**Pneumatic parallel two-jaw gripper for small robots**

**Who and why**
- Moulding and assembly cells pick small plastic parts with light robots. Their integrators buy through our dealers and expect existing tool plates and fingers to fit.
- 2,000 a year, made in batches.

**Performance**
- Grips parts from outside or inside; both jaws move equally, at least 3 mm each.
- At 6 bar, at the middle of the finger mount: 50 N per jaw opening, 40 N closing.
- Holds 0.3 kg in fingers reaching 40 mm above the gripper's guide, while the robot accelerates at 15 m/s².
- Closes in 0.02 s; 3 cycles a second; 10 million cycles.
- Jaw side play at delivery: 0.03 mm at most.

**Limits**
- 50 × 26 × 75 mm and 150 g, without fingers and fittings.
- Works from 1.5 to 7 bar and withstands 8 bar; 5 to 60 °C.
- Dry indoor cells. Some customers pack food, so lubricants must allow incidental contact.

**Must fit**
- Tool plates: M4 holes 24 mm apart with 6 mm centring sleeves, front or rear; M4 holes on a 16 × 12 mm pattern at the sides.
- Fingers: mounts 5 mm thick and 8 mm wide, about 15 mm apart when closed, each with two M3 threads 7 mm apart and a 2 mm pin hole midway.
- Air: M5 ports to ISO 16030, from the host's valve.
- Optional 4 mm round magnetic switches that tell open from closed.

**Cost**
- Factory cost of €75 or less, to leave room for the dealer's margin.

**Making it**
- We have general CNC milling and turning, grinding, honing and an assembly bench. Suppliers cover castings, extrusions, sheet metal, plastics, rubber, sintered parts, heat treatment, coatings and catalogue parts.

## Design

**What the fingers ask for**

Holding 0.3 kg at 15 m/s² takes 0.3 × (9.8 + 15) = 7.4 N. With a friction of 0.2 at two fingers, each must press with 7.4 / (2 × 0.2) = 19 N, 40 mm above the guide. The 50 N opening force at the finger mount is harder to reach, so it sizes the drive. The long finger at 8 bar sizes the jaws and guide.

**One cylinder and two levers**

Two opposed cylinders could push the jaws directly. At 12 mm bore they give 113 mm² × 0.6 MPa = 68 N each, but side by side in 26 mm they leave 0.7 mm for each of three walls. Stacked, they need a second set of seals and a rack to keep the jaws equal, which works against the cost.

One central piston keeps the jaws equal by itself. A 16 mm bore gives 201 mm² × 0.6 MPa = 121 N opening and, with a 6 mm rod, 104 N closing. Each lever has an 11 mm inner arm and a 7.5 mm outer arm, so each jaw gets 11/15 of the piston's force. Allowing 12 N for seal drag, that is 109 × 11/15 = 80 N before friction in the levers and guide. With a 10 mm inner arm, friction could leave as little as 46 N opening and 39 N closing, 4 N and 1 N short. Equal arms would leave 54 N, too little once the guide takes its share. A 12 mm bore would give 68 × 11/15 = 50 N, with nothing left for friction. A 20 mm bore would leave only 3 mm of wall in the permitted width.

A sliding wedge of the same ratio has a 34° slope. At a friction of 0.1 it passes on only about 65 N, while a lever on a bearing of 2 mm radius under 97 N loses about 0.1 × 97 × 2 / 7.5 = 2.6 N there, so the levers win. A 4.8 mm piston stroke swings them 12.3° either side of upright and moves each jaw 3.2 mm. Play at the lever's tip, drive pin and pivot takes about 0.06 + 0.05 + 0.07 = 0.18 mm of that. A 4.65 mm stroke moves a jaw 3.1 mm and would leave only 2.9 mm.

**Bearings for a short, fast swing**

At 8 bar a pivot carries up to about 165 N. Each lever has a phosphor bronze bush on a hardened 3.97 mm sleeve, with 165 / (4 × 8.1) = 5.1 MPa in the bush. The sleeve lies in both body walls. The guide's dowels stand 3.5 mm outside the pivots, which leaves 1 mm of wall to the sleeve's hole; a millimetre nearer, only 0.16 mm would be left. The 42CrMo4 levers are 4 mm thick, and their inner arms are halved to 1.9 mm so that both fit on one drive pin. Their slots are open at the end, so each lever slides onto the pin from its side.

**A guide that can be closed up**

Ball rails would run well but strain the cost. A ground T-slot needs each jaw matched to its slot within 0.03 mm, and wear can't be taken up. I use two bought, hardened 2.5 mm rods that lie still in the guide, with ground vees in the jaws running on them. Of the parts made for the guide, only the jaws then need hardening and grinding. The guide halves are milled from tempered stainless 420.

The vees are narrow, at 40°. A tilting jaw pushes the rods apart with tan 20° = 0.36 of its vertical load; a 90° vee would use all of it.

To take out play, the guide is split lengthwise, with one half on each body wall. A slit outside each wall leaves a neck 3.5 mm thick, or 3.05 mm where the switch grooves cross it. Two M2.5 × 0.35 screws pass through the pivot sleeves and bend the walls inward. Ten degrees of turn draw the walls in by 0.01 mm at the screws and, I estimate, by 0.02 mm at the rods above, fine enough to set 0.02 mm of side play from the nominal 0.08 mm. The sleeves clear the screws, so setting the play doesn't clamp the levers. The screws are stainless 303, which grows by 17 µm/m·K against the aluminium's 23. A hardenable 420 grows by only 10 and would shift the setting about twice as much.

**Jaws for a 40 mm finger**

At 8 bar the ideal jaw force is 161 × 11/15 = 118 N at mid-stroke, and about 7% more at the ends. At the lower finger screw it bends the post with 118 × 34 = 4,010 N·mm. Less the M3 hole, the 5 × 8 mm post has a section modulus of 5 × 5² / 6 = 20.8 mm³, so the stress is about 193 MPa, or 207 at the ends of travel. With the thread's notches on top, aluminium would tire at that over millions of cycles, so the jaws are stainless 420. The post and its threads stay soft; whether they last 10 million cycles must be worked out, notches included, before release. The underside steps up to pass over the cap, but only from 0.6 mm outside the lever's slot; a step nearer in would cut into the wall that the lever's tip pushes.

**A cylinder closed from below**

The levers and slits occupy the top, so the bore enters from the base. A plug and a circlip close it; at 8 bar they hold 227 mm² × 0.8 MPa = 182 N. The circlip sits 1.5 mm up, which leaves a 17 mm centring recess.

The aluminium piston stays 0.15 mm off the bore. An O-ring and a split acetal ring touch instead. The moving O-rings are soft and squeezed by only 12 to 13%, because 1.5 bar gives just 26 N in the closing direction. I estimate 21 N to break the seals away.

Nitrile bumpers end the stroke. Each ring has a 3 mm gap; if it sealed, 1.5 bar would start with only 88 mm² × 0.15 MPa = 13 N. For a 0.02 s stroke the piston averages 240 mm/s, and air in the 1.5 mm passages moves at about 27 m/s, which is no obstacle.

**Ports, tubes and switches**

The wall in front of the bore is 3.8 mm, too thin for an M5 thread, so both ports go in the right side. Two 4 mm tubes lead to the host's valve; the gripper itself has no cables. The switches lie in four C-slots. A weak, plastic-bonded ring magnet keeps its side fields low, so that each switch should answer at one end only.

**What 2,000 a year pays for**

The body is cut from a 6061-T6 extrusion that brings the switch grooves with it. It is then machined, honed and hard anodised. In the machining, the slot and slits are cut last, so that the vise can't bend the walls. The end caps have pockets, lips and a bowed face, so they are moulded in PA6 with all openings along one pull. Round parts are turned and the bumpers die cut. The 5 mm spacer for side plates is milled from aluminium plate; the model below doesn't show it yet. Guide rods, pins, seals, wear ring, circlip, rod bush, magnet and standard screws are bought.

**Assembly and service**

The rod bush and its seal go in from the base, and the dowels into the top. The rod with its drive pin drops in from above. The piston comes up from the base and is screwed on, then the plug and circlip follow. Levers, sleeves and pivot screws go in next.

The guide halves are pushed outward on their dowels and screwed down, because the setting screws can only close the guide. The jaws are laid on its floor and the rods slid in, lifting them by 0.1 mm. The play is set with a dial gauge, the screws are locked from the rear, and the caps go on. All sliding parts get food-grade grease.

Piston and plug seals come out through the base. A new rod seal also means removing the guide and levers.

**Check against the brief**

- Size: met, 42 × 23.6 × 67 mm of the 50 × 26 × 75 mm allowed. Mass: met, 129.2 g of 150 g.
- Jaw travel: to be measured. Each jaw moves 3.2 mm, both driven by one pin; after play, 3.2 − 0.18 = 3.02 mm is left, which barely passes before the tolerances on the piston's stroke. These must be added up, and the stroke lengthened if the jaws then fall short of 3 mm. Air drives them both ways, so they grip from outside or inside.
- Force at 6 bar: to be tested. I expect 51 to 58 N opening and 43 to 50 N closing, depending on friction, so with a dry guide both barely pass.
- Payload: to be tested at 6 bar, missed at 1.5 bar. At 6 bar I expect 27 to 35 N closing at 40 mm, against the 19 N needed. At 1.5 bar a jaw gives 26 × 11/15 = 19 N before friction, which takes it below the need. The manual demands a pressure switch at the host that bars this load below a pressure to be found by test, and the buyer must say whether lighter parts will do there.
- Closing time, 3 cycles a second and 10 million cycles: to be tested.
- Side play: to be measured on each gripper as it is set to 0.02 mm, against the 0.03 mm allowed.
- Pressure: the 1.5 bar start is to be tested, as its margin is about 5 N; so is the 8 bar proof.
- Temperature: to be tested for play at 5 and 60 °C.
- Lubricant: met as specified. The grease is NSF H1, and the bought rod bush is ordered with NSF H1 oil, as its usual oil might not allow contact with food.
- Plates: met at the front and rear, with M4 holes 24 mm apart under 6 mm seats, and on the left, with M4 holes at 16 × 12 mm, for a plate that ends below the cap. One that reaches past the left cap needs the 5 mm spacer, which has yet to be drawn; missed on the right for a plate that covers the air ports.
- Fingers and ports: met. The finger mounts are 5 mm thick and 8 mm wide and stand 15.1 mm apart when closed, each with two M3 threads 7 mm apart and a 2 mm pin hole midway. The ports are M5 to ISO 16030.
- Switches: they fit; telling open from closed is to be tested.
- €75: not costed; suppliers' prices and our machining times must settle it before release. The extrusion, moulded caps, bought rods and unground guide serve it.

I accept one weak spot: the slide has no seal, so it suits only dry cells. The caps stand out (42 − 33.6) / 2 = 4.2 mm past the side faces, so a side plate must end below them or sit on the 5 mm spacer that is to come in the box, with longer screws. On the right it also needs an opening for the air fittings. For the right side I ask the buyer: can those plates take the gripper turned round, by its left side?

**When the air fails, the part flies**

The grip is lost without air, and a part thrown by the robot can hurt someone. The manual therefore makes a pilot-operated check valve with a hand vent, close to the gripper, a condition of use for each air line; how long it holds, and what it costs in closing time and at the 1.5 bar start, must be tested.

The model below has no cure for the covered air ports or for the full load at 1.5 bar. Both wait for the buyer's answers on the side plates and on lighter parts at low pressure. These answers hold up its release, and so do the spacer's drawing, the calculations, the costing and the tests named above.

design.py (build123d, millimetres) builds the pieces and their assembly, and ends with product, the parts list, where each made piece names the folder of its shop programs. Its other words: bodies: what moves as one, the first standing still; joins: how the copies of a body hold; joints: a tree, each at 0 in the pose drawn; flexible: thin and springy; stops: copies that meet at the end of a range; loops: pins that close a linkage; cables: drawn only; order: each copy with the way it comes from, and how far; show: about six seconds of the product at work; stands: false if it is held, hung or bolted down; mounted: what a wall, door or bench holds; along: threaded on before the wire is fixed; yearly: how many are made in a year; spec: the ratings, loads, sizes and flows of such a product; drives: what moves each axis; tools: tool points with their payload; tolerances: datums, sizes and fits that matter, by piece.

FILE: design.py
"""Pneumatic two-jaw parallel gripper, 16 mm bore, double acting. It stands closed.

The piston's rod rocks two 22:15 bell-crank levers, whose tips push the jaws along two guide rods in greased vee tracks.
Each half of the guide sits on a body wall that a slit makes springy: the pivot screws draw the walls together, and so
take the play out of the jaws. The levers rock on sleeves that lie in both walls, so the screws only tie the walls."""
import math

from build123d import *


# Threads and holes
PITCH = {2: 0.4, 2.5: 0.45, 3: 0.5, 4: 0.7, 5: 0.8}
DRILL_POINT = 140
TAP_LEAD, TAP_ROOM = 2, 1.5  # pitches that a tap goes past the full thread, and the drill past the tap
LEAD = 0.3  # lead-in chamfer
EDGE = 0.2  # broken edge

# Body
BODY_X, BODY_Y, BODY_Z = 33.6, 23.6, 42.5
BODY_R = 0.5  # corners of the profile
SWITCH_D, SWITCH_THROAT = 4.2, 3  # C-slot for 4 mm round magnetic switches, which lie under the face
SWITCH_X, SWITCH_Y = 6, 9.65
SWITCH_LIP_R = 0.5
SIDE_GROOVE_W = 5.8
SIDE_GROOVE_DEPTH = 3.5  # the left through hole grazes its floor
SLOT_W, SLOT_Z = 9, 31  # room for the levers, open at both ends
SLIT_Z, SLIT_H, SLIT_DEPTH = 32, 2, 3.8  # leaves each upper wall a neck to bend at
MOUNT_M, MOUNT_SINK = 4, 4.5
FRONT_X, FRONT_Z = 12, 24.5
FRONT_SEAT_D, FRONT_SEAT_DEPTH = 6, 2.5  # for 6 mm centring sleeves
FRONT_THREAD = 4.5  # full thread under each seat
SIDE_Y, SIDE_Z = 8, (17.5, 29.5)
SIDE_THREAD = 4.5  # full thread
BASE_X, BASE_Y, BASE_THREAD = 12, 7, 7  # two holes on a diagonal
PORT_M, PORT_Z = 5, (8, 19)  # M5 air ports to ISO 16030 in the right side: the lower opens, the upper closes
PORT_SEAT_D, PORT_SEAT_DEPTH, PORT_SINK = 9, 0.2, 5.4  # flat seat for the fitting's washer
PORT_THREAD = 4.5  # full thread, for studs up to 4 long
PASSAGE_D, PASSAGE_Z = 1.5, (8, 20.2)  # the upper one stays clear of the wear ring

# Cylinder, from the base upward
BORE, STROKE = 16, 4.8
PLUG_SEAT_D = 17  # its mouth is the centring recess of the base
SEAL_LEAD = 30  # angle of the cones that a seal passes
RELIEF_D, RELIEF_Z = 16.4, 8.9  # the piston's seal goes in clear of the lower passage's edge
CIRCLIP_Z, CIRCLIP_T, CIRCLIP_GROOVE_D, CIRCLIP_GROOVE_W = 1.5, 1, 17.8, 1.1  # DIN 472 17 x 1
CIRCLIP_LUG, CIRCLIP_B, CIRCLIP_HOLE, CIRCLIP_GAP = 3.9, 2.1, 1.7, 4.4
CORD, SEAL_GROOVE_W = 1.5, 2  # O-rings of plug and piston
PLUG_D, PLUG_H, PLUG_LEAD = 16.94, 4.5, 0.1
PLUG_PLAY = 0.15  # to its shoulder, so that the circlip always snaps in
PLUG_RING, PLUG_GROOVE_D, PLUG_GROOVE_Z = 14, 14.6, 1.2
PLUG_POCKET_D, PLUG_POCKET_DEPTH = 6.5, 1.6  # for the head of the piston's screw
BUMPER_D, BUMPER_HOLE, BUMPER_T = 12, 6.4, 1.5  # 80 Shore A: gives under 0.3 at 8 bar
BUMPER_VENT, BUMPER_R = 3, 0.5  # a gap in the ring lets the air reach the whole piston at the ends of the stroke
RECESS_D, RECESS_DEPTH = 12.2, 0.8  # centres a bumper
PISTON_D, PISTON_H = 15.7, 8  # only its seal and wear ring touch the bore
PISTON_RING, PISTON_GROOVE_D, PISTON_GROOVE_Z = 13, 13.4, 1.7
PISTON_CHAMFER = 0.6  # keeps the passages open at the ends of the stroke
WEAR_D, WEAR_HOLE, WEAR_W, WEAR_GAP = 15.94, 14, 2, 1  # split wear ring for a 16 bore
WEAR_GROOVE_W, WEAR_GROOVE_Z = 2.1, 4.5
PISTON_SCREW_M, PISTON_SCREW_L, PISTON_SCREW_HOLE, PISTON_WEB = 3, 6, 3.4, 1.5
MAGNET_D, MAGNET_HOLE, MAGNET_T = 12, 6, 3  # works the switches
PILOT_D = 5.5  # centres the piston on the rod
STUB_CORD, STUB_GLAND_D, STUB_GLAND_W = 1, 7, 1.3  # O-ring under the magnet: shuts the air's way along the screw
ROD_SIZE, ROD_D, ROD_STUB_D, ROD_STUB_L, ROD_THREAD = 6, 5.97, 5.46, 5.5, 5
ROD_CORD, GLAND_D, GLAND_W = 2, 9.5, 2.6  # the rod's seal
GLAND_LIP_D, GLAND_LIP_T = 8.5, 0.7  # the seal snaps in behind this lip, and is hooked out over it
BUSH_D, BUSH_L = 8, 4  # sold oversize, s7, for an H7 seat
ROD_HOLE = 7  # leaves the bush a shoulder, and a drift a face to drive it out by
FORK_D, FORK_W, FORK_H, FORK_DEPTH = 8, 4.2, 7.5, 6.4
FORK_ROOM_D, FORK_ROOM_Z = 8.4, 29.2
PIN_D, PIN_L, PIN_DROP = 2.5, 8, 2.5  # drive pin, below the fork's top
PIN_HOLE, PIN_LEAD = 2.52, 0.3  # a slip fit: the walls of the body's slot keep the pin in

# Levers and their pivots
PIVOT_X, PIVOT_Z = 11, 37
PIVOT_HEAD_D, PIVOT_SLOT_W, PIVOT_SLOT_DEPTH = 6, 1, 1.6
PIVOT_HEAD_H = SLIT_DEPTH  # its seat lies level with the back of the slit
PIVOT_SLOT_TURN = (21, -31)  # right, left
PIVOT_POCKET_W = 7.6  # cuts through the lip of the switch slot, which would else stay as a splinter
PIVOT_M, PIVOT_PITCH, PIVOT_L, PIVOT_THREAD = 2.5, 0.35, 19.5, 5.5  # fine thread, for a fine setting
PIVOT_WAIST_D, PIVOT_TAPER = 2.1, 0.6  # the waist bends with the walls, and spares the thread
PIVOT_HOLE, PIVOT_HOLE_DEPTH = 4, 19.2  # from the front, on into the rear wall
SLEEVE_D, SLEEVE_HOLE, SLEEVE_L = 3.97, 2.7, 14.5  # clear of the screw, and never clamped by it
LEVER_ARM, LEVER_T, LEVER_HUB_D, LEVER_BORE = 7.5, 4, 8.2, 5.5
LEVER_TIP_D, LEVER_NECK_W, LEVER_ROOT_W = 3.94, 2.8, 7  # the tip runs as hardened, with 0.06 of play
LEVER_FORK_W, LEVER_FORK_L, LEVER_SLOT_W, LEVER_SLOT_END = 5.2, 12.6, 2.56, 10.7  # 0.06 of play on the drive pin
LEVER_LAP_X, LEVER_LAP_T = 7.8, 1.9  # the two inner arms pass each other on the drive pin
LEVER_INSIDE_R, LEVER_END_R = 1.2, 0.6
LEVER_BUSH_D, LEVER_BUSH_L, LEVER_COLLAR_D = 5.52, 8.7, 7  # pressed in up to its collar
LEVER_BUSH_HOLE = 4.02  # closes to 4 in the press

# Guide
GUIDE_X, GUIDE_Y, GUIDE_H = 34, 23.4, 7.5
CHANNEL_W = 8.4
GUIDE_FLOOR_T, GUIDE_ROOT_R, GUIDE_GAP = 1, 0.5, 0.5  # the gap down the floor lets the halves close in
WINDOW_L, WINDOW_W = 8, 5  # for the levers
BAND_Z, BAND_W, BAND_DEPTH = 3.2, 1.2, 0.5
TRACK_D, TRACK_L, TRACK_Y, TRACK_Z = 2.5, 37, 4.1, 48  # guide rods; each lies still in a bed of its own size
TRACK_POSITION = 0.04  # zone of a bed, from the underside and the dowel holes
GUIDE_SCREW_M, GUIDE_SCREW_Y, GUIDE_SCREW_HEAD = 2.5, 8.6, (4.5, 1.7)  # the rear one
GUIDE_SCREW_SEAT_D, GUIDE_SCREW_SEAT_DEPTH = 4.8, 2
GUIDE_SCREW_L, GUIDE_SCREW_HOLE, GUIDE_SCREW_THREAD = 10, 2.9, 5
DOWEL_D, DOWEL_L, DOWEL_X, DOWEL_Y = 2, 6, 14.5, 6.3
DOWEL_IN_BODY, DOWEL_SLIP_D, DOWEL_LEAD = 3.5, 2.02, 0.35
DOWEL_DRILL_D, DOWEL_DRILL_PAST, DOWEL_END_PLAY = 1.7, 0.6, 0.5  # m6 in H7; it stops where the reamer does

# Jaws
JAW_L, JAW_W, JAW_TOP, JAW_GAP = 15.5, 8, 52, 0.1
JAW_LIFT = 0.1  # it lies on the guide's floor until the rods lift it by this much
JAW_STEP_X, JAW_STEP_H, JAW_STEP_R = 12, 1.7, 2.6  # its outer end passes over the cap's notch
POST_X, POST_T, POST_H, POST_ROOT_R = 7.5, 5, 15, 0.5
FINGER_M, FINGER_SINK, FINGER_PITCH, FINGER_DROP = 3, 3.4, 7, 4  # finger mounting: two M3 and a dowel hole
FINGER_DOWEL_D, FINGER_DOWEL_SINK = 2, 2.6
VEE_ANGLE, VEE_ROOT_R = 40, 1  # narrow, so that a tilting jaw spreads the walls little; the root holds grease
JAW_PLAY = 0.08  # from side to side; the pivot screws take up as much as 0.15
JAW_SLOT_W, JAW_SLOT_DEPTH, JAW_SLOT_R = 4, 4, 1.6  # for the lever's tip

# End caps
CAP_T, CAP_EDGE_T, CAP_R, CAP_DRAFT = 4, 1.7, 0.5, 1
CAP_NOTCH_Z, CAP_LIP_Z = 2.25, 4.4
CAP_LIP, CAP_POCKET_D, CAP_POCKET_DEPTH = 0.4, 2.7, 2.1
CAP_WAY_DEPTH = 2.6  # the open jaw stops short of the lips
TONGUE_W, TONGUE_L, TONGUE_T, TONGUE_BLEND_R = 8.6, 5.2, 0.7, 2.5
TONGUE_PILOT = 0.6  # reaches into the body's slot
CAP_SCREW_M, CAP_SCREW_Y, CAP_SCREW_Z, CAP_SCREW_HEAD = 2, 8.9, 3.4, (3.5, 0.8)
CAP_SEAT_D, CAP_SEAT_T = 4.4, 1
CAP_SCREW_L, CAP_SCREW_HOLE, CAP_SCREW_THREAD = 5, 2.3, 4.2

# Places that follow from the sizes
PLUG_Z = CIRCLIP_Z + CIRCLIP_T
PLUG_TOP = PLUG_Z + PLUG_H
SHOULDER_Z = PLUG_TOP + PLUG_PLAY
BUMPER_PROUD = BUMPER_T - RECESS_DEPTH
PISTON_Z = PLUG_TOP + BUMPER_PROUD
MAGNET_Z = PISTON_H - RECESS_DEPTH - MAGNET_T  # in the piston
STUB_GLAND_Z = MAGNET_Z - STUB_GLAND_W  # in the piston
BORE_TOP = PISTON_Z + PISTON_H + BUMPER_PROUD + STROKE
GLAND_Z = BORE_TOP + GLAND_LIP_T
BUSH_Z = GLAND_Z + GLAND_W
PIN_Z = PIVOT_Z - STROKE / 2
ROD_Z = PISTON_Z + PISTON_WEB
ROD_L = PIN_Z + PIN_DROP - ROD_Z
SWING = math.degrees(math.atan(STROKE / 2 / PIVOT_X))  # of a lever, to each side of upright
JAW_STROKE = 2 * LEVER_ARM * math.sin(math.radians(SWING))
TIP_X, TIP_Z = PIVOT_X - JAW_STROKE / 2, PIVOT_Z + LEVER_ARM * math.cos(math.radians(SWING))
JAW_SLOT_X = TIP_X - JAW_GAP / 2
JAW_Z = BODY_Z + GUIDE_FLOOR_T + JAW_LIFT
JAW_BASE_H = JAW_TOP - JAW_Z
JAW_H = JAW_BASE_H + POST_H
VEE_Y = TRACK_Y - JAW_PLAY / 2  # where a rod that touches both flanks lies
VEE_ROOT_Y = VEE_Y - (TRACK_D / 2 - VEE_ROOT_R) / math.sin(math.radians(VEE_ANGLE / 2))  # the centre of the root
PIVOT_SEAT_Y = PIVOT_HEAD_H - BODY_Y / 2
FINGER_Z = JAW_H - FINGER_DROP - FINGER_PITCH / 2  # the dowel hole, in the jaw
LEAD_CONE = LEAD / math.tan(math.radians(SEAL_LEAD))
EDGE_CONE = EDGE / math.tan(math.radians(SEAL_LEAD))

BOTTOM = (Align.CENTER, Align.CENTER, Align.MIN)
TOP = (Align.CENTER, Align.CENTER, Align.MAX)
SIDES = (1, -1)
BASE_HOLES = [(s * BASE_X, s * BASE_Y) for s in SIDES]


def point_length(d):
    return d / 2 / math.tan(math.radians(DRILL_POINT / 2))


def tap_depth(m, full):
    return full + TAP_LEAD * PITCH[m]


def drill_depth(m, full):
    return tap_depth(m, full) + TAP_ROOM * PITCH[m]


def turned(outline):
    """A solid about z from the (radius, z) corners of its half section."""
    with BuildPart() as solid:
        with BuildSketch(Plane.XZ):
            Polygon(*outline, align=None)
        revolve(axis=Axis.Z)
    return solid.part


def drilled(d, depth, sink):
    """A countersunk blind hole with its drill point, from z = 0 downward."""
    return turned([(0, 0), (sink / 2, 0), (d / 2, (d - sink) / 2), (d / 2, -depth), (0, -depth - point_length(d))])


def dowel_seat(d, depth):
    """A countersunk hole reamed to depth, and the drill's hole beyond it, from z = 0 downward."""
    core, floor = DOWEL_DRILL_D / 2, -depth - DOWEL_DRILL_PAST
    return turned([(0, 0), (d / 2 + LEAD, 0), (d / 2, -LEAD), (d / 2, -depth), (core, -depth), (core, floor), (0, floor - point_length(DOWEL_DRILL_D))])


def tapped(m, full, sink, flat=False):
    """A countersunk hole with that length of full thread, the tap's lead and the drill's hole beyond it, from z = 0 downward."""
    core, thread, depth = m - PITCH[m], tap_depth(m, full), drill_depth(m, full)
    return turned([(0, 0), (sink / 2, 0), (m / 2, (m - sink) / 2), (m / 2, -thread), (core / 2, -thread),
                   (core / 2, -depth), (0, -depth - (0 if flat else point_length(core)))])


def face(at, outward):
    """A place on a face, with z pointing out of the metal."""
    return Plane(origin=at, z_dir=outward).location


def body_section():
    """The extruded profile."""
    with BuildSketch() as section:
        Rectangle(BODY_X, BODY_Y)
        with Locations((-BODY_X / 2, 0)):
            Rectangle(2 * SIDE_GROOVE_DEPTH, SIDE_GROOVE_W, mode=Mode.SUBTRACT)
        fillet(section.vertices(), BODY_R)
        with GridLocations(2 * SWITCH_X, 2 * SWITCH_Y, 2, 2):
            Circle(SWITCH_D / 2, mode=Mode.SUBTRACT)
        with GridLocations(2 * SWITCH_X, BODY_Y, 2, 2):
            Rectangle(SWITCH_THROAT, BODY_Y - 2 * SWITCH_Y, mode=Mode.SUBTRACT)
        fillet([v for v in section.vertices() if abs(v.Y) > BODY_Y / 2 - EDGE and abs(v.X) < 2 * SWITCH_X], SWITCH_LIP_R)
    return section.sketch


def make_body():
    seat, bore, bush, gland, hole = PLUG_SEAT_D / 2, BORE / 2, BUSH_D / 2, GLAND_D / 2, ROD_HOLE / 2
    groove, groove_top, lip = CIRCLIP_GROOVE_D / 2, CIRCLIP_Z + CIRCLIP_GROOVE_W, GLAND_LIP_D / 2
    cylinder = turned([
        (0, 0), (seat + LEAD, 0), (seat, LEAD_CONE),
        (seat, CIRCLIP_Z), (groove, CIRCLIP_Z), (groove, groove_top), (seat + EDGE, groove_top), (seat, groove_top + EDGE_CONE),
        (seat, SHOULDER_Z), (RELIEF_D / 2, SHOULDER_Z), (RELIEF_D / 2, RELIEF_Z), (bore, RELIEF_Z + EDGE_CONE),
        (bore, BORE_TOP), (lip + EDGE, BORE_TOP), (lip, BORE_TOP + EDGE_CONE), (lip, GLAND_Z), (gland, GLAND_Z), (gland, BUSH_Z),
        (bush + EDGE, BUSH_Z), (bush, BUSH_Z + EDGE_CONE), (bush, BUSH_Z + BUSH_L), (hole, BUSH_Z + BUSH_L),
        (hole, FORK_ROOM_Z - LEAD), (hole + LEAD, FORK_ROOM_Z), (FORK_ROOM_D / 2, FORK_ROOM_Z),
        (FORK_ROOM_D / 2, SLOT_Z), (0, SLOT_Z)])
    front_hole = tapped(MOUNT_M, FRONT_THREAD, MOUNT_SINK)
    side_hole = tapped(MOUNT_M, SIDE_THREAD, MOUNT_SINK)
    base_hole = tapped(MOUNT_M, BASE_THREAD, MOUNT_SINK)
    port = tapped(PORT_M, PORT_THREAD, PORT_SINK, flat=True)
    guide_screw_hole = tapped(GUIDE_SCREW_M, GUIDE_SCREW_THREAD, GUIDE_SCREW_M + 2 * EDGE)
    dowel_hole = dowel_seat(DOWEL_D, DOWEL_IN_BODY)
    pivot_hole = drilled(PIVOT_HOLE, PIVOT_HOLE_DEPTH - PIVOT_HEAD_H, PIVOT_HOLE + 2 * LEAD)
    section = body_section()
    with BuildPart() as body:
        extrude(section, amount=BODY_Z)
        add(cylinder, mode=Mode.SUBTRACT)
        with Locations((0, 0, SLOT_Z)):
            Box(BODY_X, SLOT_W, BODY_Z, align=BOTTOM, mode=Mode.SUBTRACT)
        with Locations(*[(0, s * BODY_Y / 2, SLIT_Z) for s in SIDES]):
            Box(BODY_X, 2 * SLIT_DEPTH, SLIT_H, align=BOTTOM, mode=Mode.SUBTRACT)

        # Pivots: head pockets open into the front slit, the sleeves' seats are reamed in both walls, the rear one is tapped
        with BuildSketch(Plane.XZ.offset(BODY_Y / 2)):
            with Locations(*[(s * PIVOT_X, PIVOT_Z) for s in SIDES]):
                Circle(PIVOT_POCKET_W / 2)
                Rectangle(PIVOT_POCKET_W, PIVOT_Z - SLIT_Z - SLIT_H, align=(Align.CENTER, Align.MAX))
        extrude(amount=-PIVOT_HEAD_H, mode=Mode.SUBTRACT)
        with Locations(*[face((s * PIVOT_X, PIVOT_SEAT_Y, PIVOT_Z), (0, -1, 0)) for s in SIDES]):
            add(pivot_hole, mode=Mode.SUBTRACT)
            Cylinder(PIVOT_M / 2, BODY_Y, align=TOP, mode=Mode.SUBTRACT)

        # Mounting holes
        with Locations(*[face((s * FRONT_X, t * (BODY_Y / 2 - FRONT_SEAT_DEPTH), FRONT_Z), (0, t, 0)) for s in SIDES for t in SIDES]):
            Cylinder(FRONT_SEAT_D / 2, FRONT_SEAT_DEPTH, align=BOTTOM, mode=Mode.SUBTRACT)
            add(front_hole, mode=Mode.SUBTRACT)
            Cylinder((MOUNT_M - PITCH[MOUNT_M]) / 2, BODY_Y / 2, align=TOP, mode=Mode.SUBTRACT)
        with Locations(*[face((s * BODY_X / 2, t * SIDE_Y, z), (s, 0, 0)) for s in SIDES for t in SIDES for z in SIDE_Z]):
            add(side_hole, mode=Mode.SUBTRACT)
        with Locations(*[face((x, y, 0), (0, 0, -1)) for x, y in BASE_HOLES]):
            add(base_hole, mode=Mode.SUBTRACT)

        # Air ports and their passages into the bore
        with Locations(*[face((BODY_X / 2 - PORT_SEAT_DEPTH, 0, z), (1, 0, 0)) for z in PORT_Z]):
            Cylinder(PORT_SEAT_D / 2, PORT_SEAT_DEPTH, align=BOTTOM, mode=Mode.SUBTRACT)
            add(port, mode=Mode.SUBTRACT)
        with Locations(*[face((BODY_X / 2, 0, z), (1, 0, 0)) for z in PASSAGE_Z]):
            Cylinder(PASSAGE_D / 2, BODY_X / 2, align=TOP, mode=Mode.SUBTRACT)

        # Seat of the guide
        with Locations((0, 0, BODY_Z)):
            with GridLocations(0, 2 * GUIDE_SCREW_Y, 1, 2):
                add(guide_screw_hole, mode=Mode.SUBTRACT)
            with GridLocations(2 * DOWEL_X, 2 * DOWEL_Y, 2, 2):
                add(dowel_hole, mode=Mode.SUBTRACT)
    return body.part


def track_mouth():
    """The countersink that leads a guide rod into its track, from z = 0 downward."""
    reach = TRACK_D / 2 + LEAD
    return turned([(0, 0), (reach, 0), (0, -reach)])


def make_guide_half():
    """The rear half; y = 0 is the middle of the channel, z = 0 the underside."""
    dowel_hole = dowel_seat(DOWEL_SLIP_D, DOWEL_L - DOWEL_IN_BODY + DOWEL_END_PLAY)
    cap_screw_hole = tapped(CAP_SCREW_M, CAP_SCREW_THREAD, CAP_SCREW_M + 2 * EDGE)
    mouth = track_mouth()
    with BuildPart() as guide:
        with BuildSketch(Plane.YZ) as section:
            Polygon((GUIDE_GAP / 2, 0), (GUIDE_Y / 2, 0), (GUIDE_Y / 2, GUIDE_H), (CHANNEL_W / 2, GUIDE_H),
                    (CHANNEL_W / 2, GUIDE_FLOOR_T), (GUIDE_GAP / 2, GUIDE_FLOOR_T), align=None)
            fillet([v for v in section.vertices() if (v.X, v.Y) == (CHANNEL_W / 2, GUIDE_FLOOR_T)], GUIDE_ROOT_R)
            chamfer(section.vertices().group_by(Axis.X)[-1], EDGE)
            with Locations((TRACK_Y, TRACK_Z - BODY_Z)):
                Circle(TRACK_D / 2, mode=Mode.SUBTRACT)
            with Locations((GUIDE_Y / 2, BAND_Z + BAND_W / 2)):
                Rectangle(2 * BAND_DEPTH, BAND_W, mode=Mode.SUBTRACT)
        extrude(amount=GUIDE_X / 2, both=True)
        with GridLocations(2 * PIVOT_X, 0, 2, 1):
            Box(WINDOW_L, WINDOW_W, GUIDE_FLOOR_T, align=BOTTOM, mode=Mode.SUBTRACT)
        with Locations((0, GUIDE_SCREW_Y, GUIDE_H)):
            CounterBoreHole(GUIDE_SCREW_HOLE / 2, GUIDE_SCREW_SEAT_D / 2, GUIDE_SCREW_SEAT_DEPTH)
            CounterSinkHole(GUIDE_SCREW_HOLE / 2, GUIDE_SCREW_SEAT_D / 2 + EDGE, counter_sink_angle=90)
        with Locations(*[face((s * GUIDE_X / 2, TRACK_Y, TRACK_Z - BODY_Z), (s, 0, 0)) for s in SIDES]):
            add(mouth, mode=Mode.SUBTRACT)
        with Locations(*[face((s * DOWEL_X, DOWEL_Y, 0), (0, 0, -1)) for s in SIDES]):
            add(dowel_hole, mode=Mode.SUBTRACT)
        with Locations(*[face((s * GUIDE_X / 2, CAP_SCREW_Y, CAP_SCREW_Z), (s, 0, 0)) for s in SIDES]):
            add(cap_screw_hole, mode=Mode.SUBTRACT)
    return guide.part


def make_jaw():
    """The right jaw; x = 0 is the end that meets the other, z = 0 the underside."""
    back, track, flank = POST_X + POST_T, TRACK_Z - JAW_Z, math.radians(VEE_ANGLE / 2)
    mouth = track_mouth()
    with BuildPart() as jaw:
        with BuildSketch(Plane.XZ) as side:
            Polygon((0, 0), (JAW_STEP_X, 0), (JAW_STEP_X + JAW_STEP_H, JAW_STEP_H), (JAW_L, JAW_STEP_H), (JAW_L, JAW_BASE_H),
                    (back, JAW_BASE_H), (back, JAW_H), (POST_X, JAW_H), (POST_X, JAW_BASE_H), (0, JAW_BASE_H), align=None)
            fillet(side.vertices().group_by(Axis.Y)[1].sort_by(Axis.X)[0], JAW_STEP_R)
            fillet([v for v in side.vertices() if abs(v.Y - JAW_BASE_H) < 1e-6 and 0 < v.X < JAW_L], POST_ROOT_R)
            fillet([v for v in side.vertices() if v.Y in (0, JAW_H) or (v.X == JAW_L and v.Y < track)], LEAD)
        extrude(amount=JAW_W / 2, both=True)
        chamfer([e for f in jaw.faces().filter_by(Axis.Y) for e in f.edges()], EDGE)
        with BuildSketch(Plane.XZ):  # slot for the lever's tip, with its lead-in
            with Locations((JAW_SLOT_X, 0)):
                RectangleRounded(JAW_SLOT_W, 2 * JAW_SLOT_DEPTH, JAW_SLOT_R)
                Trapezoid(JAW_SLOT_W + 2 * EDGE, 2 * EDGE, 45, align=(Align.CENTER, Align.MIN))
        extrude(amount=JAW_W / 2, both=True, mode=Mode.SUBTRACT)
        with BuildSketch(Plane.YZ) as vees:
            apex = VEE_ROOT_Y - VEE_ROOT_R / math.sin(flank)
            half = (TRACK_Y - apex) * math.tan(flank)
            Polygon((apex, track), (TRACK_Y, track - half), (TRACK_Y, track + half), align=None)
            fillet(vees.vertices().sort_by(Axis.X)[0], VEE_ROOT_R)
            mirror(about=Plane.YZ)
        extrude(amount=JAW_L, mode=Mode.SUBTRACT)
        with Locations(*[face((x, s * VEE_Y, track), (outward, 0, 0)) for x, outward in ((0, -1), (JAW_L, 1)) for s in SIDES]):
            add(mouth, mode=Mode.SUBTRACT)
        for x, outward in ((POST_X, -1), (back, 1)):
            with Locations(*[face((x, 0, FINGER_Z + s * FINGER_PITCH / 2), (outward, 0, 0)) for s in SIDES]):
                CounterSinkHole(FINGER_M / 2, FINGER_SINK / 2, POST_T, counter_sink_angle=90)
            with Locations(face((x, 0, FINGER_Z), (outward, 0, 0))):
                CounterSinkHole(FINGER_DOWEL_D / 2, FINGER_DOWEL_SINK / 2, POST_T, counter_sink_angle=90)
    return jaw.part


def lever_outline():
    """The pivot is the origin; the slotted arm points to -x, the tip to +y."""
    with BuildSketch() as outline:
        Circle(LEVER_HUB_D / 2)
        Rectangle(LEVER_FORK_L, LEVER_FORK_W, align=(Align.MAX, Align.CENTER))
        Polygon((-LEVER_ROOT_W / 2, 0), (LEVER_ROOT_W / 2, 0), (LEVER_NECK_W / 2, LEVER_ARM - LEVER_TIP_D / 4),
                (-LEVER_NECK_W / 2, LEVER_ARM - LEVER_TIP_D / 4), align=None)
        with Locations((0, LEVER_ARM)):
            Circle(LEVER_TIP_D / 2)
        fillet([v for v in outline.vertices() if v.X > -LEVER_LAP_X and LEVER_HUB_D / 4 < abs(v.Y) < LEVER_ARM], LEVER_INSIDE_R)
        with Locations((-LEVER_FORK_L, 0)):
            SlotCenterToCenter(2 * (LEVER_FORK_L - LEVER_SLOT_END), LEVER_SLOT_W, mode=Mode.SUBTRACT)
        fillet(outline.vertices().group_by(Axis.X)[0], LEVER_END_R)
    return outline.sketch


def make_lever():
    outline = lever_outline()
    with BuildPart() as lever:
        extrude(outline, amount=LEVER_T / 2, both=True)
        with Locations((-LEVER_LAP_X, 0, LEVER_LAP_T - LEVER_T / 2)):
            Box(LEVER_FORK_L, LEVER_HUB_D, LEVER_T, align=(Align.MAX, Align.CENTER, Align.MIN), mode=Mode.SUBTRACT)
        with Locations((0, 0, LEVER_T / 2)):
            CounterSinkHole(LEVER_BORE / 2, LEVER_BORE / 2 + LEAD, counter_sink_angle=90)
    return lever.part


def make_lever_bush():
    with BuildPart() as bush:
        Cylinder(LEVER_BUSH_D / 2, LEVER_BUSH_L)
        with Locations((0, 0, LEVER_T / 2)):
            Cylinder(LEVER_COLLAR_D / 2, (LEVER_BUSH_L - LEVER_T) / 2, align=BOTTOM)
        Hole(LEVER_BUSH_HOLE / 2)
        ends = bush.edges().filter_by(GeomType.CIRCLE).group_by(Axis.Z)
        chamfer(ends[0] + ends[-1], LEAD)
    return bush.part


def make_pivot_sleeve():
    with BuildPart() as sleeve:
        Cylinder(SLEEVE_D / 2, SLEEVE_L, align=BOTTOM)
        chamfer(sleeve.edges().filter_by(GeomType.CIRCLE), LEAD)
        Hole(SLEEVE_HOLE / 2)
    return sleeve.part


def pivot_waist():
    """The (radius, z) corners of the pivot screw's waist, from the head to the thread."""
    shank, waist, end = PIVOT_M / 2, PIVOT_WAIST_D / 2, PIVOT_THREAD - PIVOT_L
    return [(shank, -PIVOT_TAPER), (waist, -2 * PIVOT_TAPER), (waist, end + PIVOT_TAPER), (shank, end)]


def make_pivot_screw():
    """z = 0 is the underside of the head."""
    head, shank = PIVOT_HEAD_D / 2, PIVOT_M / 2
    blank = turned([(0, PIVOT_HEAD_H), (head - EDGE / 2, PIVOT_HEAD_H), (head, PIVOT_HEAD_H - EDGE / 2), (head, 0), (shank, 0),
                    *pivot_waist(), (shank, -PIVOT_L + LEAD), (shank - LEAD, -PIVOT_L), (0, -PIVOT_L)])
    with BuildPart() as screw:
        add(blank)
        with Locations((0, 0, PIVOT_HEAD_H)):
            Box(2 * PIVOT_HEAD_D, PIVOT_SLOT_W, PIVOT_SLOT_DEPTH, align=TOP, mode=Mode.SUBTRACT)
    return screw.part


def rod_outline():
    stub, rod, fork, under = ROD_STUB_D / 2, ROD_D / 2, FORK_D / 2, ROD_L - FORK_H
    return [(stub - LEAD, 0), (stub, LEAD), (stub, ROD_STUB_L), (rod, ROD_STUB_L + 1), (rod, under),
            (fork - LEAD, under), (fork, under + LEAD), (fork, ROD_L - LEAD), (fork - LEAD, ROD_L)]


def make_piston_rod():
    blank = turned([(0, 0), *rod_outline(), (0, ROD_L)])
    screw_hole = tapped(PISTON_SCREW_M, ROD_THREAD, PISTON_SCREW_M + 2 * EDGE)
    with BuildPart() as rod:
        add(blank)
        with Locations(face((0, 0, 0), (0, 0, -1))):
            add(screw_hole, mode=Mode.SUBTRACT)
        with Locations((0, 0, ROD_L)):
            Box(2 * FORK_D, FORK_W, FORK_DEPTH, align=TOP, mode=Mode.SUBTRACT)
        with Locations(face((0, -FORK_D / 2, ROD_L - PIN_DROP), (0, -1, 0))):
            CounterSinkHole(PIN_HOLE / 2, PIN_HOLE / 2 + PIN_LEAD, counter_sink_angle=90)
    return rod.part


def piston_hollow():
    """The (radius, z) corners of the magnet's pocket, the gland under it and the rod's pilot, from the top down."""
    recess, gland, pilot = RECESS_D / 2, STUB_GLAND_D / 2, PILOT_D / 2
    return [(recess + LEAD, PISTON_H), (recess, PISTON_H - LEAD), (recess, MAGNET_Z), (gland + EDGE, MAGNET_Z), (gland, MAGNET_Z - EDGE),
            (gland, STUB_GLAND_Z), (pilot + EDGE / 2, STUB_GLAND_Z), (pilot, STUB_GLAND_Z - EDGE / 2), (pilot, PISTON_WEB)]


def make_piston():
    outer, groove, wear, hole = PISTON_D / 2, PISTON_GROOVE_D / 2, WEAR_HOLE / 2, PISTON_SCREW_HOLE / 2
    groove_top, wear_top = PISTON_GROOVE_Z + SEAL_GROOVE_W, WEAR_GROOVE_Z + WEAR_GROOVE_W
    with BuildPart() as piston:
        with BuildSketch(Plane.XZ):
            Polygon((hole, 0), (outer - PISTON_CHAMFER, 0), (outer, PISTON_CHAMFER),
                    (outer, PISTON_GROOVE_Z), (groove, PISTON_GROOVE_Z), (groove, groove_top), (outer, groove_top),
                    (outer, WEAR_GROOVE_Z), (wear, WEAR_GROOVE_Z), (wear, wear_top), (outer, wear_top),
                    (outer, PISTON_H - PISTON_CHAMFER), (outer - PISTON_CHAMFER, PISTON_H), *piston_hollow(), (hole, PISTON_WEB), align=None)
        revolve(axis=Axis.Z)
    return piston.part


def make_plug():
    outer, groove, recess, groove_top = PLUG_D / 2, PLUG_GROOVE_D / 2, RECESS_D / 2, PLUG_GROOVE_Z + SEAL_GROOVE_W
    with BuildPart() as plug:
        with BuildSketch(Plane.XZ):
            Polygon((0, 0), (outer, 0), (outer, PLUG_GROOVE_Z), (groove, PLUG_GROOVE_Z), (groove, groove_top), (outer, groove_top),
                    (outer, PLUG_H - LEAD), (outer - PLUG_LEAD, PLUG_H), (recess + LEAD, PLUG_H), (recess, PLUG_H - LEAD),
                    (recess, PLUG_H - RECESS_DEPTH), (0, PLUG_H - RECESS_DEPTH), align=None)
        revolve(axis=Axis.Z)
        with Locations((0, 0, PLUG_H)):
            Hole(PLUG_POCKET_D / 2, PLUG_POCKET_DEPTH)
    return plug.part


def bumper_outline():
    with BuildSketch() as outline:
        Circle(BUMPER_D / 2)
        Circle(BUMPER_HOLE / 2, mode=Mode.SUBTRACT)
        Rectangle(BUMPER_D, BUMPER_VENT, align=(Align.MIN, Align.CENTER), mode=Mode.SUBTRACT)
        fillet(outline.vertices(), BUMPER_R)
    return outline.sketch


def make_bumper():
    outline = bumper_outline()
    with BuildPart() as bumper:
        extrude(outline, amount=BUMPER_T)
    return bumper.part


def cap_pockets():
    """The room behind the end cap's lips: a pocket for each guide rod, and the way of the jaw."""
    z = TRACK_Z - BODY_Z
    with BuildPart() as pockets:
        with BuildSketch(Plane.YZ):
            with Locations((0, z)):
                SlotCenterToCenter(2 * TRACK_Y, CAP_POCKET_D)
        extrude(amount=CAP_POCKET_DEPTH)
        fillet(pockets.faces().sort_by(Axis.X)[-1].edges(), EDGE)
        with Locations((0, 0, z)):
            Box(CAP_WAY_DEPTH, CHANNEL_W + EDGE, GUIDE_H, align=(Align.MIN, Align.CENTER, Align.MIN))
        fillet(pockets.faces().sort_by(Axis.X)[-1].edges(), EDGE)
    return pockets.part


def make_end_cap():
    """The right cap; x = 0 lies on the guide's end, z = 0 is level with its underside."""
    half, notch, lip = GUIDE_Y / 2, CHANNEL_W / 2, CHANNEL_W / 2 - CAP_LIP
    lip_foot, lip_top = CAP_LIP_Z - CAP_LIP, CAP_LIP_Z + CAP_LIP
    pockets = cap_pockets()
    with BuildPart() as cap:
        with BuildSketch(Plane.YZ) as outline:
            Rectangle(GUIDE_Y, GUIDE_H, align=(Align.CENTER, Align.MIN))
            Polygon((-notch, CAP_NOTCH_Z), (notch, CAP_NOTCH_Z), (notch, lip_foot), (lip, lip_top), (lip, GUIDE_H),
                    (-lip, GUIDE_H), (-lip, lip_top), (-notch, lip_foot), align=None, mode=Mode.SUBTRACT)
            fillet([v for v in outline.vertices() if v.Y != CAP_NOTCH_Z], CAP_R + EDGE)
            fillet([v for v in outline.vertices() if v.Y == CAP_NOTCH_Z], LEAD)
        extrude(amount=CAP_T + 1, taper=CAP_DRAFT)
        with BuildSketch():  # the bowed outer face
            with BuildLine():
                ThreePointArc((CAP_EDGE_T, -half), (CAP_T, 0), (CAP_EDGE_T, half))
                Polyline((CAP_EDGE_T, half), (-CAP_T, GUIDE_Y), (-CAP_T, -GUIDE_Y), (CAP_EDGE_T, -half))
            make_face()
        extrude(amount=2 * GUIDE_H, both=True, mode=Mode.INTERSECT)
        fillet(cap.faces().sort_by(Axis.X)[-1].edges(), CAP_R)
        add(pockets, mode=Mode.SUBTRACT)
        with BuildSketch(Plane.XZ) as tongue:
            Polygon((-TONGUE_PILOT, -TONGUE_L), (TONGUE_T, -TONGUE_L), (TONGUE_T, 0), (CAP_T - CAP_R - EDGE, 0), (CAP_T - CAP_R - EDGE, CAP_R),
                    (0, CAP_R), (0, -EDGE), (-TONGUE_PILOT, -EDGE), align=None)
            fillet([v for v in tongue.vertices() if (v.X, v.Y) == (TONGUE_T, 0)], TONGUE_BLEND_R)
            fillet([v for v in tongue.vertices() if (v.X, v.Y) == (TONGUE_T, -TONGUE_L)], LEAD)
            chamfer(tongue.vertices().group_by(Axis.X)[0], EDGE)
        extrude(amount=TONGUE_W / 2, both=True)
        with BuildSketch(Plane.YZ.offset(CAP_SEAT_T)):
            with Locations(*[(s * CAP_SCREW_Y, CAP_SCREW_Z) for s in SIDES]):
                Circle(CAP_SEAT_D / 2)
        extrude(amount=CAP_T, taper=-CAP_DRAFT, mode=Mode.SUBTRACT)
        fillet(cap.edges().filter_by(GeomType.CIRCLE).filter_by(lambda e: abs(e.radius - CAP_SEAT_D / 2) < 1e-3), LEAD)
        with Locations(*[face((CAP_SEAT_T, s * CAP_SCREW_Y, CAP_SCREW_Z), (1, 0, 0)) for s in SIDES]):
            Hole(CAP_SCREW_HOLE / 2)
    return cap.part


# Bought parts

def make_guide_rod():
    with BuildPart() as rod:
        Cylinder(TRACK_D / 2, TRACK_L)
        chamfer(rod.edges().filter_by(GeomType.CIRCLE), LEAD)
    return rod.part


def make_dowel(d, length):
    """Hardened dowel pin, ISO 8734, standing on its lead."""
    with BuildPart() as pin:
        with Locations((0, 0, DOWEL_LEAD)):
            Cylinder(d / 2, length - DOWEL_LEAD, align=BOTTOM)
        fillet(pin.edges().sort_by(Axis.Z)[-1], 0.08 * d)
        Cone(d / 2 - DOWEL_LEAD * math.tan(math.radians(15)), d / 2, DOWEL_LEAD, align=BOTTOM)
    return pin.part


def make_ring(outer, inner, length, edge):
    with BuildPart() as ring:
        Cylinder(outer / 2, length, align=BOTTOM)
        Hole(inner / 2)
        chamfer(ring.edges().filter_by(GeomType.CIRCLE), edge)
    return ring.part


def make_o_ring(bore, cord):
    with BuildPart() as ring:
        Torus((bore + cord) / 2, cord / 2)
    return ring.part


def make_wear_ring():
    with BuildPart() as ring:
        with BuildSketch():
            Circle(WEAR_D / 2)
            Circle(WEAR_HOLE / 2, mode=Mode.SUBTRACT)
            Rectangle(WEAR_GAP, WEAR_D, align=(Align.CENTER, Align.MIN), mode=Mode.SUBTRACT)
        extrude(amount=WEAR_W)
    return ring.part


def make_circlip():
    outer = CIRCLIP_GROOVE_D / 2
    reach, across = outer - CIRCLIP_LUG + CIRCLIP_HOLE, CIRCLIP_GAP / 2 + CIRCLIP_HOLE
    turn = math.asin(across / reach)
    with BuildPart() as ring:
        with BuildSketch() as flat:
            Circle(outer + CIRCLIP_B)
            with Locations((0, -0.2 * CIRCLIP_B)):
                Circle(outer - 0.8 * CIRCLIP_B, mode=Mode.SUBTRACT)  # the ring thins towards its lugs
            with Locations(Rot(0, 0, math.degrees(turn))):
                with Locations((-CIRCLIP_GAP / 4, -outer)):
                    Rectangle(2 * CIRCLIP_HOLE + CIRCLIP_GAP / 2, 2 * CIRCLIP_LUG)
            mirror(about=Plane.YZ)
            Circle(outer, mode=Mode.INTERSECT)
            Rectangle(CIRCLIP_GAP, 2 * outer, align=(Align.CENTER, Align.MAX), mode=Mode.SUBTRACT)
            fillet(flat.vertices(), 0.2 * CIRCLIP_B)
            with Locations(*[(s * across, -reach * math.cos(turn)) for s in SIDES]):
                Circle(CIRCLIP_HOLE / 2, mode=Mode.SUBTRACT)  # for the pliers
        extrude(amount=CIRCLIP_T)
    return ring.part


def make_pan_screw(m, length, head):
    """Cross-recessed pan head screw."""
    d, h = head
    with BuildPart() as screw:
        Cylinder(d / 2, h, align=BOTTOM)
        fillet(screw.edges().sort_by(Axis.Z)[-1], 0.65 * h)
        Cylinder(m / 2, length, align=TOP)
        chamfer(screw.edges().sort_by(Axis.Z)[0], 0.6 * PITCH[m])
        for wing in (Plane.XZ, Plane.YZ):
            with BuildSketch(wing):
                Polygon((-0.15 * m, 0.2 * h), (0.15 * m, 0.2 * h), (0.55 * m, h), (-0.55 * m, h), align=None)
            extrude(amount=0.12 * m, both=True, mode=Mode.SUBTRACT)
    return screw.part


def make_piston_screw():
    """Button head screw, ISO 7380 M3."""
    head_d, head_h, rim, crown_d, socket = 5.7, 1.65, 0.25, 2.4, 2
    with BuildPart() as screw:
        with BuildSketch(Plane.XZ):
            with BuildLine():
                Polyline((crown_d / 2, head_h), (0, head_h), (0, 0), (head_d / 2, 0), (head_d / 2, rim))
                RadiusArc((head_d / 2, rim), (crown_d / 2, head_h), -head_d / 2)
            make_face()
        revolve(axis=Axis.Z)
        Cylinder(PISTON_SCREW_M / 2, PISTON_SCREW_L, align=TOP)
        chamfer(screw.edges().sort_by(Axis.Z)[0], LEAD)
        with BuildSketch(Plane.XY.offset(head_h)):
            RegularPolygon(socket / 2, 6, major_radius=False)
        extrude(amount=-socket / 2, mode=Mode.SUBTRACT)
    return screw.part


def thread(m, start, end, male=False, pitch=None):
    return {"male": male, "d": m, "pitch": pitch or PITCH[m], "from": list(start), "to": list(end)}

if __name__ == "__main__":
    body, guide_half, jaw, end_cap = make_body(), make_guide_half(), make_jaw(), make_end_cap()
    lever, lever_bush, pivot_sleeve, pivot_screw = make_lever(), make_lever_bush(), make_pivot_sleeve(), make_pivot_screw()
    piston, piston_rod, plug, bumper = make_piston(), make_piston_rod(), make_plug(), make_bumper()
    guide_rod, dowel, drive_pin = make_guide_rod(), make_dowel(DOWEL_D, DOWEL_L), make_dowel(PIN_D, PIN_L)
    guide_screw = make_pan_screw(GUIDE_SCREW_M, GUIDE_SCREW_L, GUIDE_SCREW_HEAD)
    cap_screw = make_pan_screw(CAP_SCREW_M, CAP_SCREW_L, CAP_SCREW_HEAD)
    halves = [Rot(0, 0, 0), Rot(0, 0, 180)]  # right and left, or rear and front
    pivot = Pos(PIVOT_X, 0, PIVOT_Z) * Rot(90, 0, SWING)
    assembly = Compound(children=[
        Location((0, 0, 0)) * body,  # Body-1
        *[half * Pos(0, 0, BODY_Z) * guide_half for half in halves],  # Guide half
        *[Pos(s * DOWEL_X, t * DOWEL_Y, BODY_Z - DOWEL_IN_BODY) * dowel for t in SIDES for s in SIDES],  # Dowel
        *[half * Pos(0, GUIDE_SCREW_Y, BODY_Z + GUIDE_H - GUIDE_SCREW_SEAT_DEPTH) * guide_screw for half in halves],  # Guide screw
        *[half * Pos(0, TRACK_Y, TRACK_Z) * Rot(0, 90, 0) * guide_rod for half in halves],  # Guide rod
        *[half * Pos(JAW_GAP / 2, 0, JAW_Z) * jaw for half in halves],  # Jaw
        *[half * Pos(GUIDE_X / 2, 0, BODY_Z) * end_cap for half in halves],  # End cap
        *[half * Pos(GUIDE_X / 2 + CAP_SEAT_T, s * CAP_SCREW_Y, BODY_Z + CAP_SCREW_Z) * Rot(0, 90, 0) * cap_screw for half in halves for s in SIDES],  # Cap screw
        *[half * pivot * lever for half in halves],  # Lever
        *[half * pivot * lever_bush for half in halves],  # Lever bush
        *[Pos(s * PIVOT_X, PIVOT_SEAT_Y + EDGE, PIVOT_Z) * Rot(-90, 0, 0) * pivot_sleeve for s in SIDES],  # Pivot sleeve
        *[Pos(s * PIVOT_X, PIVOT_SEAT_Y, PIVOT_Z) * Rot(90, 0, turn) * pivot_screw for s, turn in zip(SIDES, PIVOT_SLOT_TURN)],  # Pivot screw
        Pos(0, 0, ROD_Z) * piston_rod,  # Piston rod-1
        Pos(0, PIN_L / 2, PIN_Z) * Rot(90, 0, 0) * drive_pin,  # Drive pin-1
        Pos(0, 0, BUSH_Z) * make_ring(BUSH_D, ROD_SIZE, BUSH_L, EDGE),  # Rod bush-1
        Pos(0, 0, GLAND_Z + GLAND_W / 2) * make_o_ring(ROD_SIZE, ROD_CORD),  # Rod seal-1
        Pos(0, 0, PISTON_Z) * piston,  # Piston-1
        Pos(0, 0, PISTON_Z + PISTON_GROOVE_Z + SEAL_GROOVE_W / 2) * make_o_ring(PISTON_RING, CORD),  # Piston seal-1
        Pos(0, 0, PISTON_Z + WEAR_GROOVE_Z + (WEAR_GROOVE_W - WEAR_W) / 2) * make_wear_ring(),  # Wear ring-1
        Pos(0, 0, PISTON_Z + STUB_GLAND_Z + STUB_GLAND_W / 2) * make_o_ring(PILOT_D, STUB_CORD),  # Stub seal-1
        Pos(0, 0, PISTON_Z + MAGNET_Z) * make_ring(MAGNET_D, MAGNET_HOLE, MAGNET_T, EDGE),  # Magnet-1
        Pos(0, 0, PISTON_Z) * Rot(180, 0, 0) * make_piston_screw(),  # Piston screw-1
        *[Pos(0, 0, top - RECESS_DEPTH) * bumper for top in (PLUG_TOP, PISTON_Z + PISTON_H)],  # Bumper
        Pos(0, 0, PLUG_Z) * plug,  # Plug-1
        Pos(0, 0, PLUG_Z + PLUG_GROOVE_Z + SEAL_GROOVE_W / 2) * make_o_ring(PLUG_RING, CORD),  # Plug seal-1
        Pos(0, 0, CIRCLIP_Z) * make_circlip(),  # Circlip-1
    ])

UP, DOWN, RIGHT, LEFT, FRONT = [0, 0, 1], [0, 0, -1], [1, 0, 0], [-1, 0, 0], [0, -1, 0]
RATED_BAR, MOST_BAR = 6, 8
PUSH = math.pi / 4 * BORE**2 / 10  # newtons a bar, opening
PULL = math.pi / 4 * (BORE**2 - ROD_SIZE**2) / 10  # closing
OPEN_FORCE, CLOSE_TIME = 50, 0.02  # newtons a jaw at the rated pressure, at the middle of the post; seconds
JAW_SHARE = PIVOT_X / LEVER_ARM / 2  # of the piston's force, before friction
FINGER_REACH = 40  # of the user's fingers, above the guide
GRIP_Z = JAW_Z + FINGER_Z
ALONG_ARM = (math.cos(math.radians(SWING)), math.sin(math.radians(SWING)))

product = {
    "name": "Pneumatic two-jaw parallel gripper, 16 mm bore",
    "yearly": 2000,
    "pieces": {
        "Body": {"folder": "body", "material": "aluminium 6061-T6", "finish": "#1c1c1e anodised aluminium",
                 "threads": [thread(PIVOT_M, (s * PIVOT_X, PIVOT_HOLE_DEPTH - BODY_Y / 2, PIVOT_Z), (s * PIVOT_X, BODY_Y / 2, PIVOT_Z), pitch=PIVOT_PITCH)
                             for s in SIDES]},
        "Guide half": {"folder": "guide_half", "material": "stainless steel 420", "finish": "#8a857c steel"},
        "Jaw": {"folder": "jaw", "material": "stainless steel 420", "finish": "#8a857c steel"},
        "End cap": {"folder": "end_cap", "material": "PA6", "finish": "#f07818 plastic"},
        "Lever": {"folder": "lever", "material": "alloy steel 42CrMo4", "finish": "blackened steel"},
        "Lever bush": {"folder": "lever_bush", "material": "phosphor bronze", "finish": "bronze"},
        "Pivot sleeve": {"folder": "pivot_sleeve", "material": "stainless steel 420", "finish": "ground steel"},
        "Pivot screw": {"folder": "pivot_screw", "material": "stainless steel 303", "finish": "stainless steel",
                        "threads": [thread(PIVOT_M, (0, 0, PIVOT_THREAD - PIVOT_L), (0, 0, -PIVOT_L), male=True, pitch=PIVOT_PITCH)]},
        "Piston rod": {"folder": "piston_rod", "material": "stainless steel 303", "finish": "stainless steel"},
        "Piston": {"folder": "piston", "material": "aluminium 6061-T6", "finish": "aluminium"},
        "Plug": {"folder": "plug", "material": "aluminium 6061-T6", "finish": "aluminium"},
        "Bumper": {"folder": "bumper", "material": "rubber NBR", "finish": "black rubber"},
        "Guide rod": {"bought": "hardened and ground rod 2.5 h6 x 37, bearing steel", "material": "hardened steel, 60 HRC", "finish": "ground steel", "grams": 1.42},
        "Dowel": {"bought": "hardened dowel pin 2 m6 x 6, steel, ISO 8734", "material": "hardened steel, 60 HRC", "finish": "ground steel", "grams": 0.15},
        "Drive pin": {"bought": "hardened dowel pin 2.5 m6 x 8, steel, ISO 8734", "material": "hardened steel, 60 HRC", "finish": "ground steel", "grams": 0.3},
        "Rod bush": {"bought": "sintered bronze bush 6 x 8 x 4, soaked in NSF H1 oil", "material": "sintered bronze SINT-A50, oil-soaked", "finish": "bronze, brass-coloured", "grams": 0.58},
        "Magnet": {"bought": "ring magnet 12 x 6 x 3, magnetised along, plastic-bonded neodymium, Br 0.45 T", "material": "bonded neodymium magnet",
                   "finish": "dark grey", "grams": 1.2},
        "Rod seal": {"bought": "ORING 6x2", "material": "rubber NBR, 60 Shore A"},  # soft, greased and lightly squeezed, to start at 1.5 bar
        "Piston seal": {"bought": "ORING 13x1.5", "material": "rubber NBR, 60 Shore A"},
        "Stub seal": {"bought": "ORING 5.5x1", "material": "rubber NBR"},
        "Wear ring": {"bought": "split piston wear ring 16 x 14 x 2, acetal", "material": "acetal (POM)", "finish": "white plastic", "grams": 0.13, "flexible": True},
        "Plug seal": {"bought": "ORING 14x1.5", "material": "rubber NBR"},
        "Circlip": {"bought": "bore circlip DIN 472 17 x 1, groove 17.8 x 1.1", "material": "spring steel", "finish": "blackened spring steel", "grams": 0.68, "flexible": True},
        "Piston screw": {"bought": "ISO7380 M3x6"},
        "Guide screw": {"bought": "cross-recessed pan head screw M2.5 x 10, JIS B 1111, 8.8, with locking patch", "material": "steel", "finish": "zinc steel", "grams": 0.55,
                        "threads": [thread(GUIDE_SCREW_M, (0, 0, 0), (0, 0, -GUIDE_SCREW_L), male=True)]},
        "Cap screw": {"bought": "cross-recessed low pan head screw M2 x 5, with locking patch", "material": "steel", "finish": "zinc steel", "grams": 0.16,
                      "threads": [thread(CAP_SCREW_M, (0, 0, 0), (0, 0, -CAP_SCREW_L), male=True)]},
    },
    "bodies": {
        "frame": ["Body-1"],
        "piston": ["Piston-1", "Piston rod-1", "Drive pin-1", "Piston seal-1", "Wear ring-1", "Stub seal-1", "Magnet-1", "Bumper-2", "Piston screw-1"],
        "right lever": ["Lever-1", "Lever bush-1"],
        "left lever": ["Lever-2", "Lever bush-2"],
        "right jaw": ["Jaw-1"],
        "left jaw": ["Jaw-2"],
    },
    "joins": [
        ["Rod bush-1", "Body-1", "press"],
        *[[f"Dowel-{n}", "Body-1", "press"] for n in (1, 2, 3, 4)],  # lightly; the guide shuts them in
        *[[f"Lever bush-{n}", f"Lever-{n}", "press"] for n in (1, 2)],
        ["Magnet-1", "Piston-1", "glue"],
        ["Piston screw-1", "Piston rod-1", "glue"],  # low-strength thread locker
        ["Bumper-1", "Plug-1", "glue"],
        ["Bumper-2", "Magnet-1", "glue"],
        *[[f"Pivot screw-{n}", "Body-1", "glue"] for n in (1, 2)],  # wicking thread locker, run in from the rear once the jaws are set
    ],
    "joints": [
        {"name": "piston", "type": "slide", "on": "frame", "moves": "piston", "at": [0, 0, BUSH_Z + BUSH_L / 2], "axis": UP, "range": [0, STROKE]},
        *[{"name": f"{hand} lever", "type": "hinge", "on": "frame", "moves": f"{hand} lever", "at": [s * PIVOT_X, 0, PIVOT_Z], "axis": [0, s, 0],
           "range": [0, 2 * SWING]} for hand, s in zip(("right", "left"), SIDES)],
        *[{"name": f"{hand} jaw", "type": "slide", "on": "frame", "moves": f"{hand} jaw", "at": [s * TIP_X, 0, TRACK_Z], "axis": [s, 0, 0],
           "range": [0, JAW_STROKE]} for hand, s in zip(("right", "left"), SIDES)],
    ],
    "loops": [
        *[{"between": [f"{hand} lever", "piston"], "type": "slot", "at": [0, 0, PIN_Z], "axis": [0, 1, 0], "along": [s * ALONG_ARM[0], 0, ALONG_ARM[1]]}
          for hand, s in zip(("right", "left"), SIDES)],
        *[{"between": [f"{hand} jaw", f"{hand} lever"], "type": "slot", "at": [s * TIP_X, 0, TIP_Z], "axis": [0, 1, 0], "along": UP}
          for hand, s in zip(("right", "left"), SIDES)],
    ],
    "stops": [
        {"joint": "piston", "at": 0, "between": ["Piston-1", "Bumper-1"]},  # under air the bumper gives, and the empty jaws all but meet
        {"joint": "piston", "at": STROKE, "between": ["Bumper-2", "Body-1"]},
    ],
    # Supply: filtered air, 1.5 to 7 bar, from the host's 5/2 valve through two 4 mm tubes to the M5 ports.
    # Each tube has the user's pilot-operated check valve with a hand vent, close to the gripper.
    # The gripper has no electrics of its own; the user's 24 V switches slide into the C-slots and sense the magnet.
    "cables": [],
    "drives": [{"joint": "piston", "by": ["Body-1", "Piston-1"], "rated": round(PULL * RATED_BAR), "peak": round(PULL * MOST_BAR),
                "speed": round(STROKE / CLOSE_TIME), "brake": False}],
    "tools": [{"on": "Jaw-1", "at": [JAW_GAP / 2 + POST_X, 0, GRIP_Z], "payload_kg": 0.3}],
    # Food-grade grease (NSF H1, NLGI 2) goes on seals, bore, drive pin, sleeves, lever tips and guide rods, and fills the roots of the jaws' vees.
    "order": [
        {"put": ["Body-1"]},
        {"put": ["Rod bush-1"], "from": DOWN, "travel": 35},
        {"put": ["Rod seal-1"], "from": DOWN, "travel": 35},
        {"put": ["Dowel-1", "Dowel-2", "Dowel-3", "Dowel-4"], "from": UP, "travel": 10},
        {"group": "rod", "steps": [{"put": ["Piston rod-1"]}, {"put": ["Drive pin-1"], "from": FRONT, "travel": 12}]},
        {"put": ["@rod"], "from": UP, "travel": 40},
        {"group": "piston", "steps": [
            {"put": ["Piston-1"]},
            {"put": ["Stub seal-1"], "from": UP, "travel": 10},
            {"put": ["Magnet-1"], "from": UP, "travel": 10},
            {"put": ["Bumper-2"], "from": UP, "travel": 10},
            {"put": ["Piston seal-1"], "from": DOWN, "travel": 8},
            {"put": ["Wear ring-1"], "from": UP, "travel": 8}]},
        {"put": ["@piston"], "from": DOWN, "travel": 25},
        {"put": ["Piston screw-1"], "from": DOWN, "travel": 25},  # a 4 mm blade in the fork holds the rod
        {"group": "plug", "steps": [
            {"put": ["Plug-1"]},
            {"put": ["Bumper-1"], "from": UP, "travel": 8},
            {"put": ["Plug seal-1"], "from": UP, "travel": 8}]},
        {"put": ["@plug"], "from": DOWN, "travel": 15},
        {"put": ["Circlip-1"], "from": DOWN, "travel": 10},
        *[step for n, s in zip((1, 2), SIDES) for step in (
            {"group": f"lever {n}", "steps": [{"put": [f"Lever-{n}"]}, {"put": [f"Lever bush-{n}"], "from": [0, -s, 0], "travel": 12}]},
            {"put": [f"@lever {n}"], "from": [s * ALONG_ARM[0], 0, ALONG_ARM[1]], "travel": 25},
            {"put": [f"Pivot sleeve-{n}"], "from": FRONT, "travel": 25},
            {"put": [f"Pivot screw-{n}"], "from": FRONT, "travel": 30})],
        {"put": ["Guide half-1", "Guide half-2"], "from": UP, "travel": 15},
        {"put": ["Guide screw-1", "Guide screw-2"], "from": UP, "travel": 18},  # with each half pushed outward against its dowels
        {"put": ["Jaw-1"], "from": UP, "travel": 15},
        {"put": ["Jaw-2"], "from": UP, "travel": 15},
        {"put": ["Guide rod-1", "Guide rod-2"], "from": LEFT, "travel": 42},
        # The pivot screws are set here to 0.02 of side play, and then locked; they are drawn as first seated
        {"put": ["End cap-1"], "from": RIGHT, "travel": 10},
        {"put": ["Cap screw-1", "Cap screw-2"], "from": RIGHT, "travel": 12},
        {"put": ["End cap-2"], "from": LEFT, "travel": 10},
        {"put": ["Cap screw-3", "Cap screw-4"], "from": LEFT, "travel": 12},
    ],
    "show": [
        {"move": {"piston": STROKE}, "seconds": 1.2},
        {"move": {"piston": 0}, "seconds": 1.2},
        {"move": {"piston": STROKE}, "seconds": 0.8},
        {"move": {"piston": 0}, "seconds": 0.8},
        *[{"move": {"piston": end}, "seconds": 0.5} for end in (STROKE, 0, STROKE, 0)],
    ],
    # The pivot screws can only close the guide, so the rods' beds keep their place to the dowels
    "tolerances": {
        "Guide half": {"general": "ISO 2768-mK",
                       "datums": [[PIVOT_X, DOWEL_Y, 0], *[[s * DOWEL_X, DOWEL_Y, DOWEL_END_PLAY] for s in SIDES]],
                       "features": [{"at": [PIVOT_X, TRACK_Y, TRACK_Z - BODY_Z], "d": TRACK_D, "position": TRACK_POSITION}]},
        # Every bush is tight in the lever's H6 bore
        "Lever bush": {"general": "ISO 2768-mK", "features": [{"at": [LEVER_BUSH_D / 2, 0, 0], "size": "js7"}]},
    },
    "mounted": ["Body-1"],
    "stands": False,
    "spec": {
        "size": [GUIDE_X + 2 * CAP_T, BODY_Y, JAW_Z + JAW_H],
        "grams": 129.2,
        "mates": [["Body-1", "M5"], ["Body-1", "M4"], ["Jaw-1", "M3"], ["Jaw-2", "M3"]],
        "work": [{"drive": "piston", "by": "fluid", "out": f"{hand} jaw", "travel": round(JAW_STROKE, 2), "newtons": OPEN_FORCE,
                  "rated": round(PUSH * RATED_BAR)} for hand in ("right", "left")],
        "loads": [{"in": "Body-1", "bar": MOST_BAR},
                  *[{"on": f"Jaw-{n}", "newtons": round(force * MOST_BAR * JAW_SHARE), "way": [s * way, 0, 0], "at": [s * POST_X, 0, BODY_Z + GUIDE_H + FINGER_REACH]}
                    for n, s in zip((1, 2), SIDES) for force, way in ((PULL, 1), (PUSH, -1))]],
        "flows": [
            {"of": "air", "bar": MOST_BAR, "in": [BODY_X / 2 - 2, 0, PORT_Z[0]], "out": [-BORE / 2 + 0.6, 0, PLUG_TOP + BUMPER_PROUD / 2], "bore": 1},
            {"of": "air", "bar": MOST_BAR, "in": [BODY_X / 2 - 2, 0, PORT_Z[1]], "out": [-BORE / 2 + 2, 0, BORE_TOP - STROKE / 2], "bore": 1},
        ],
    },
}
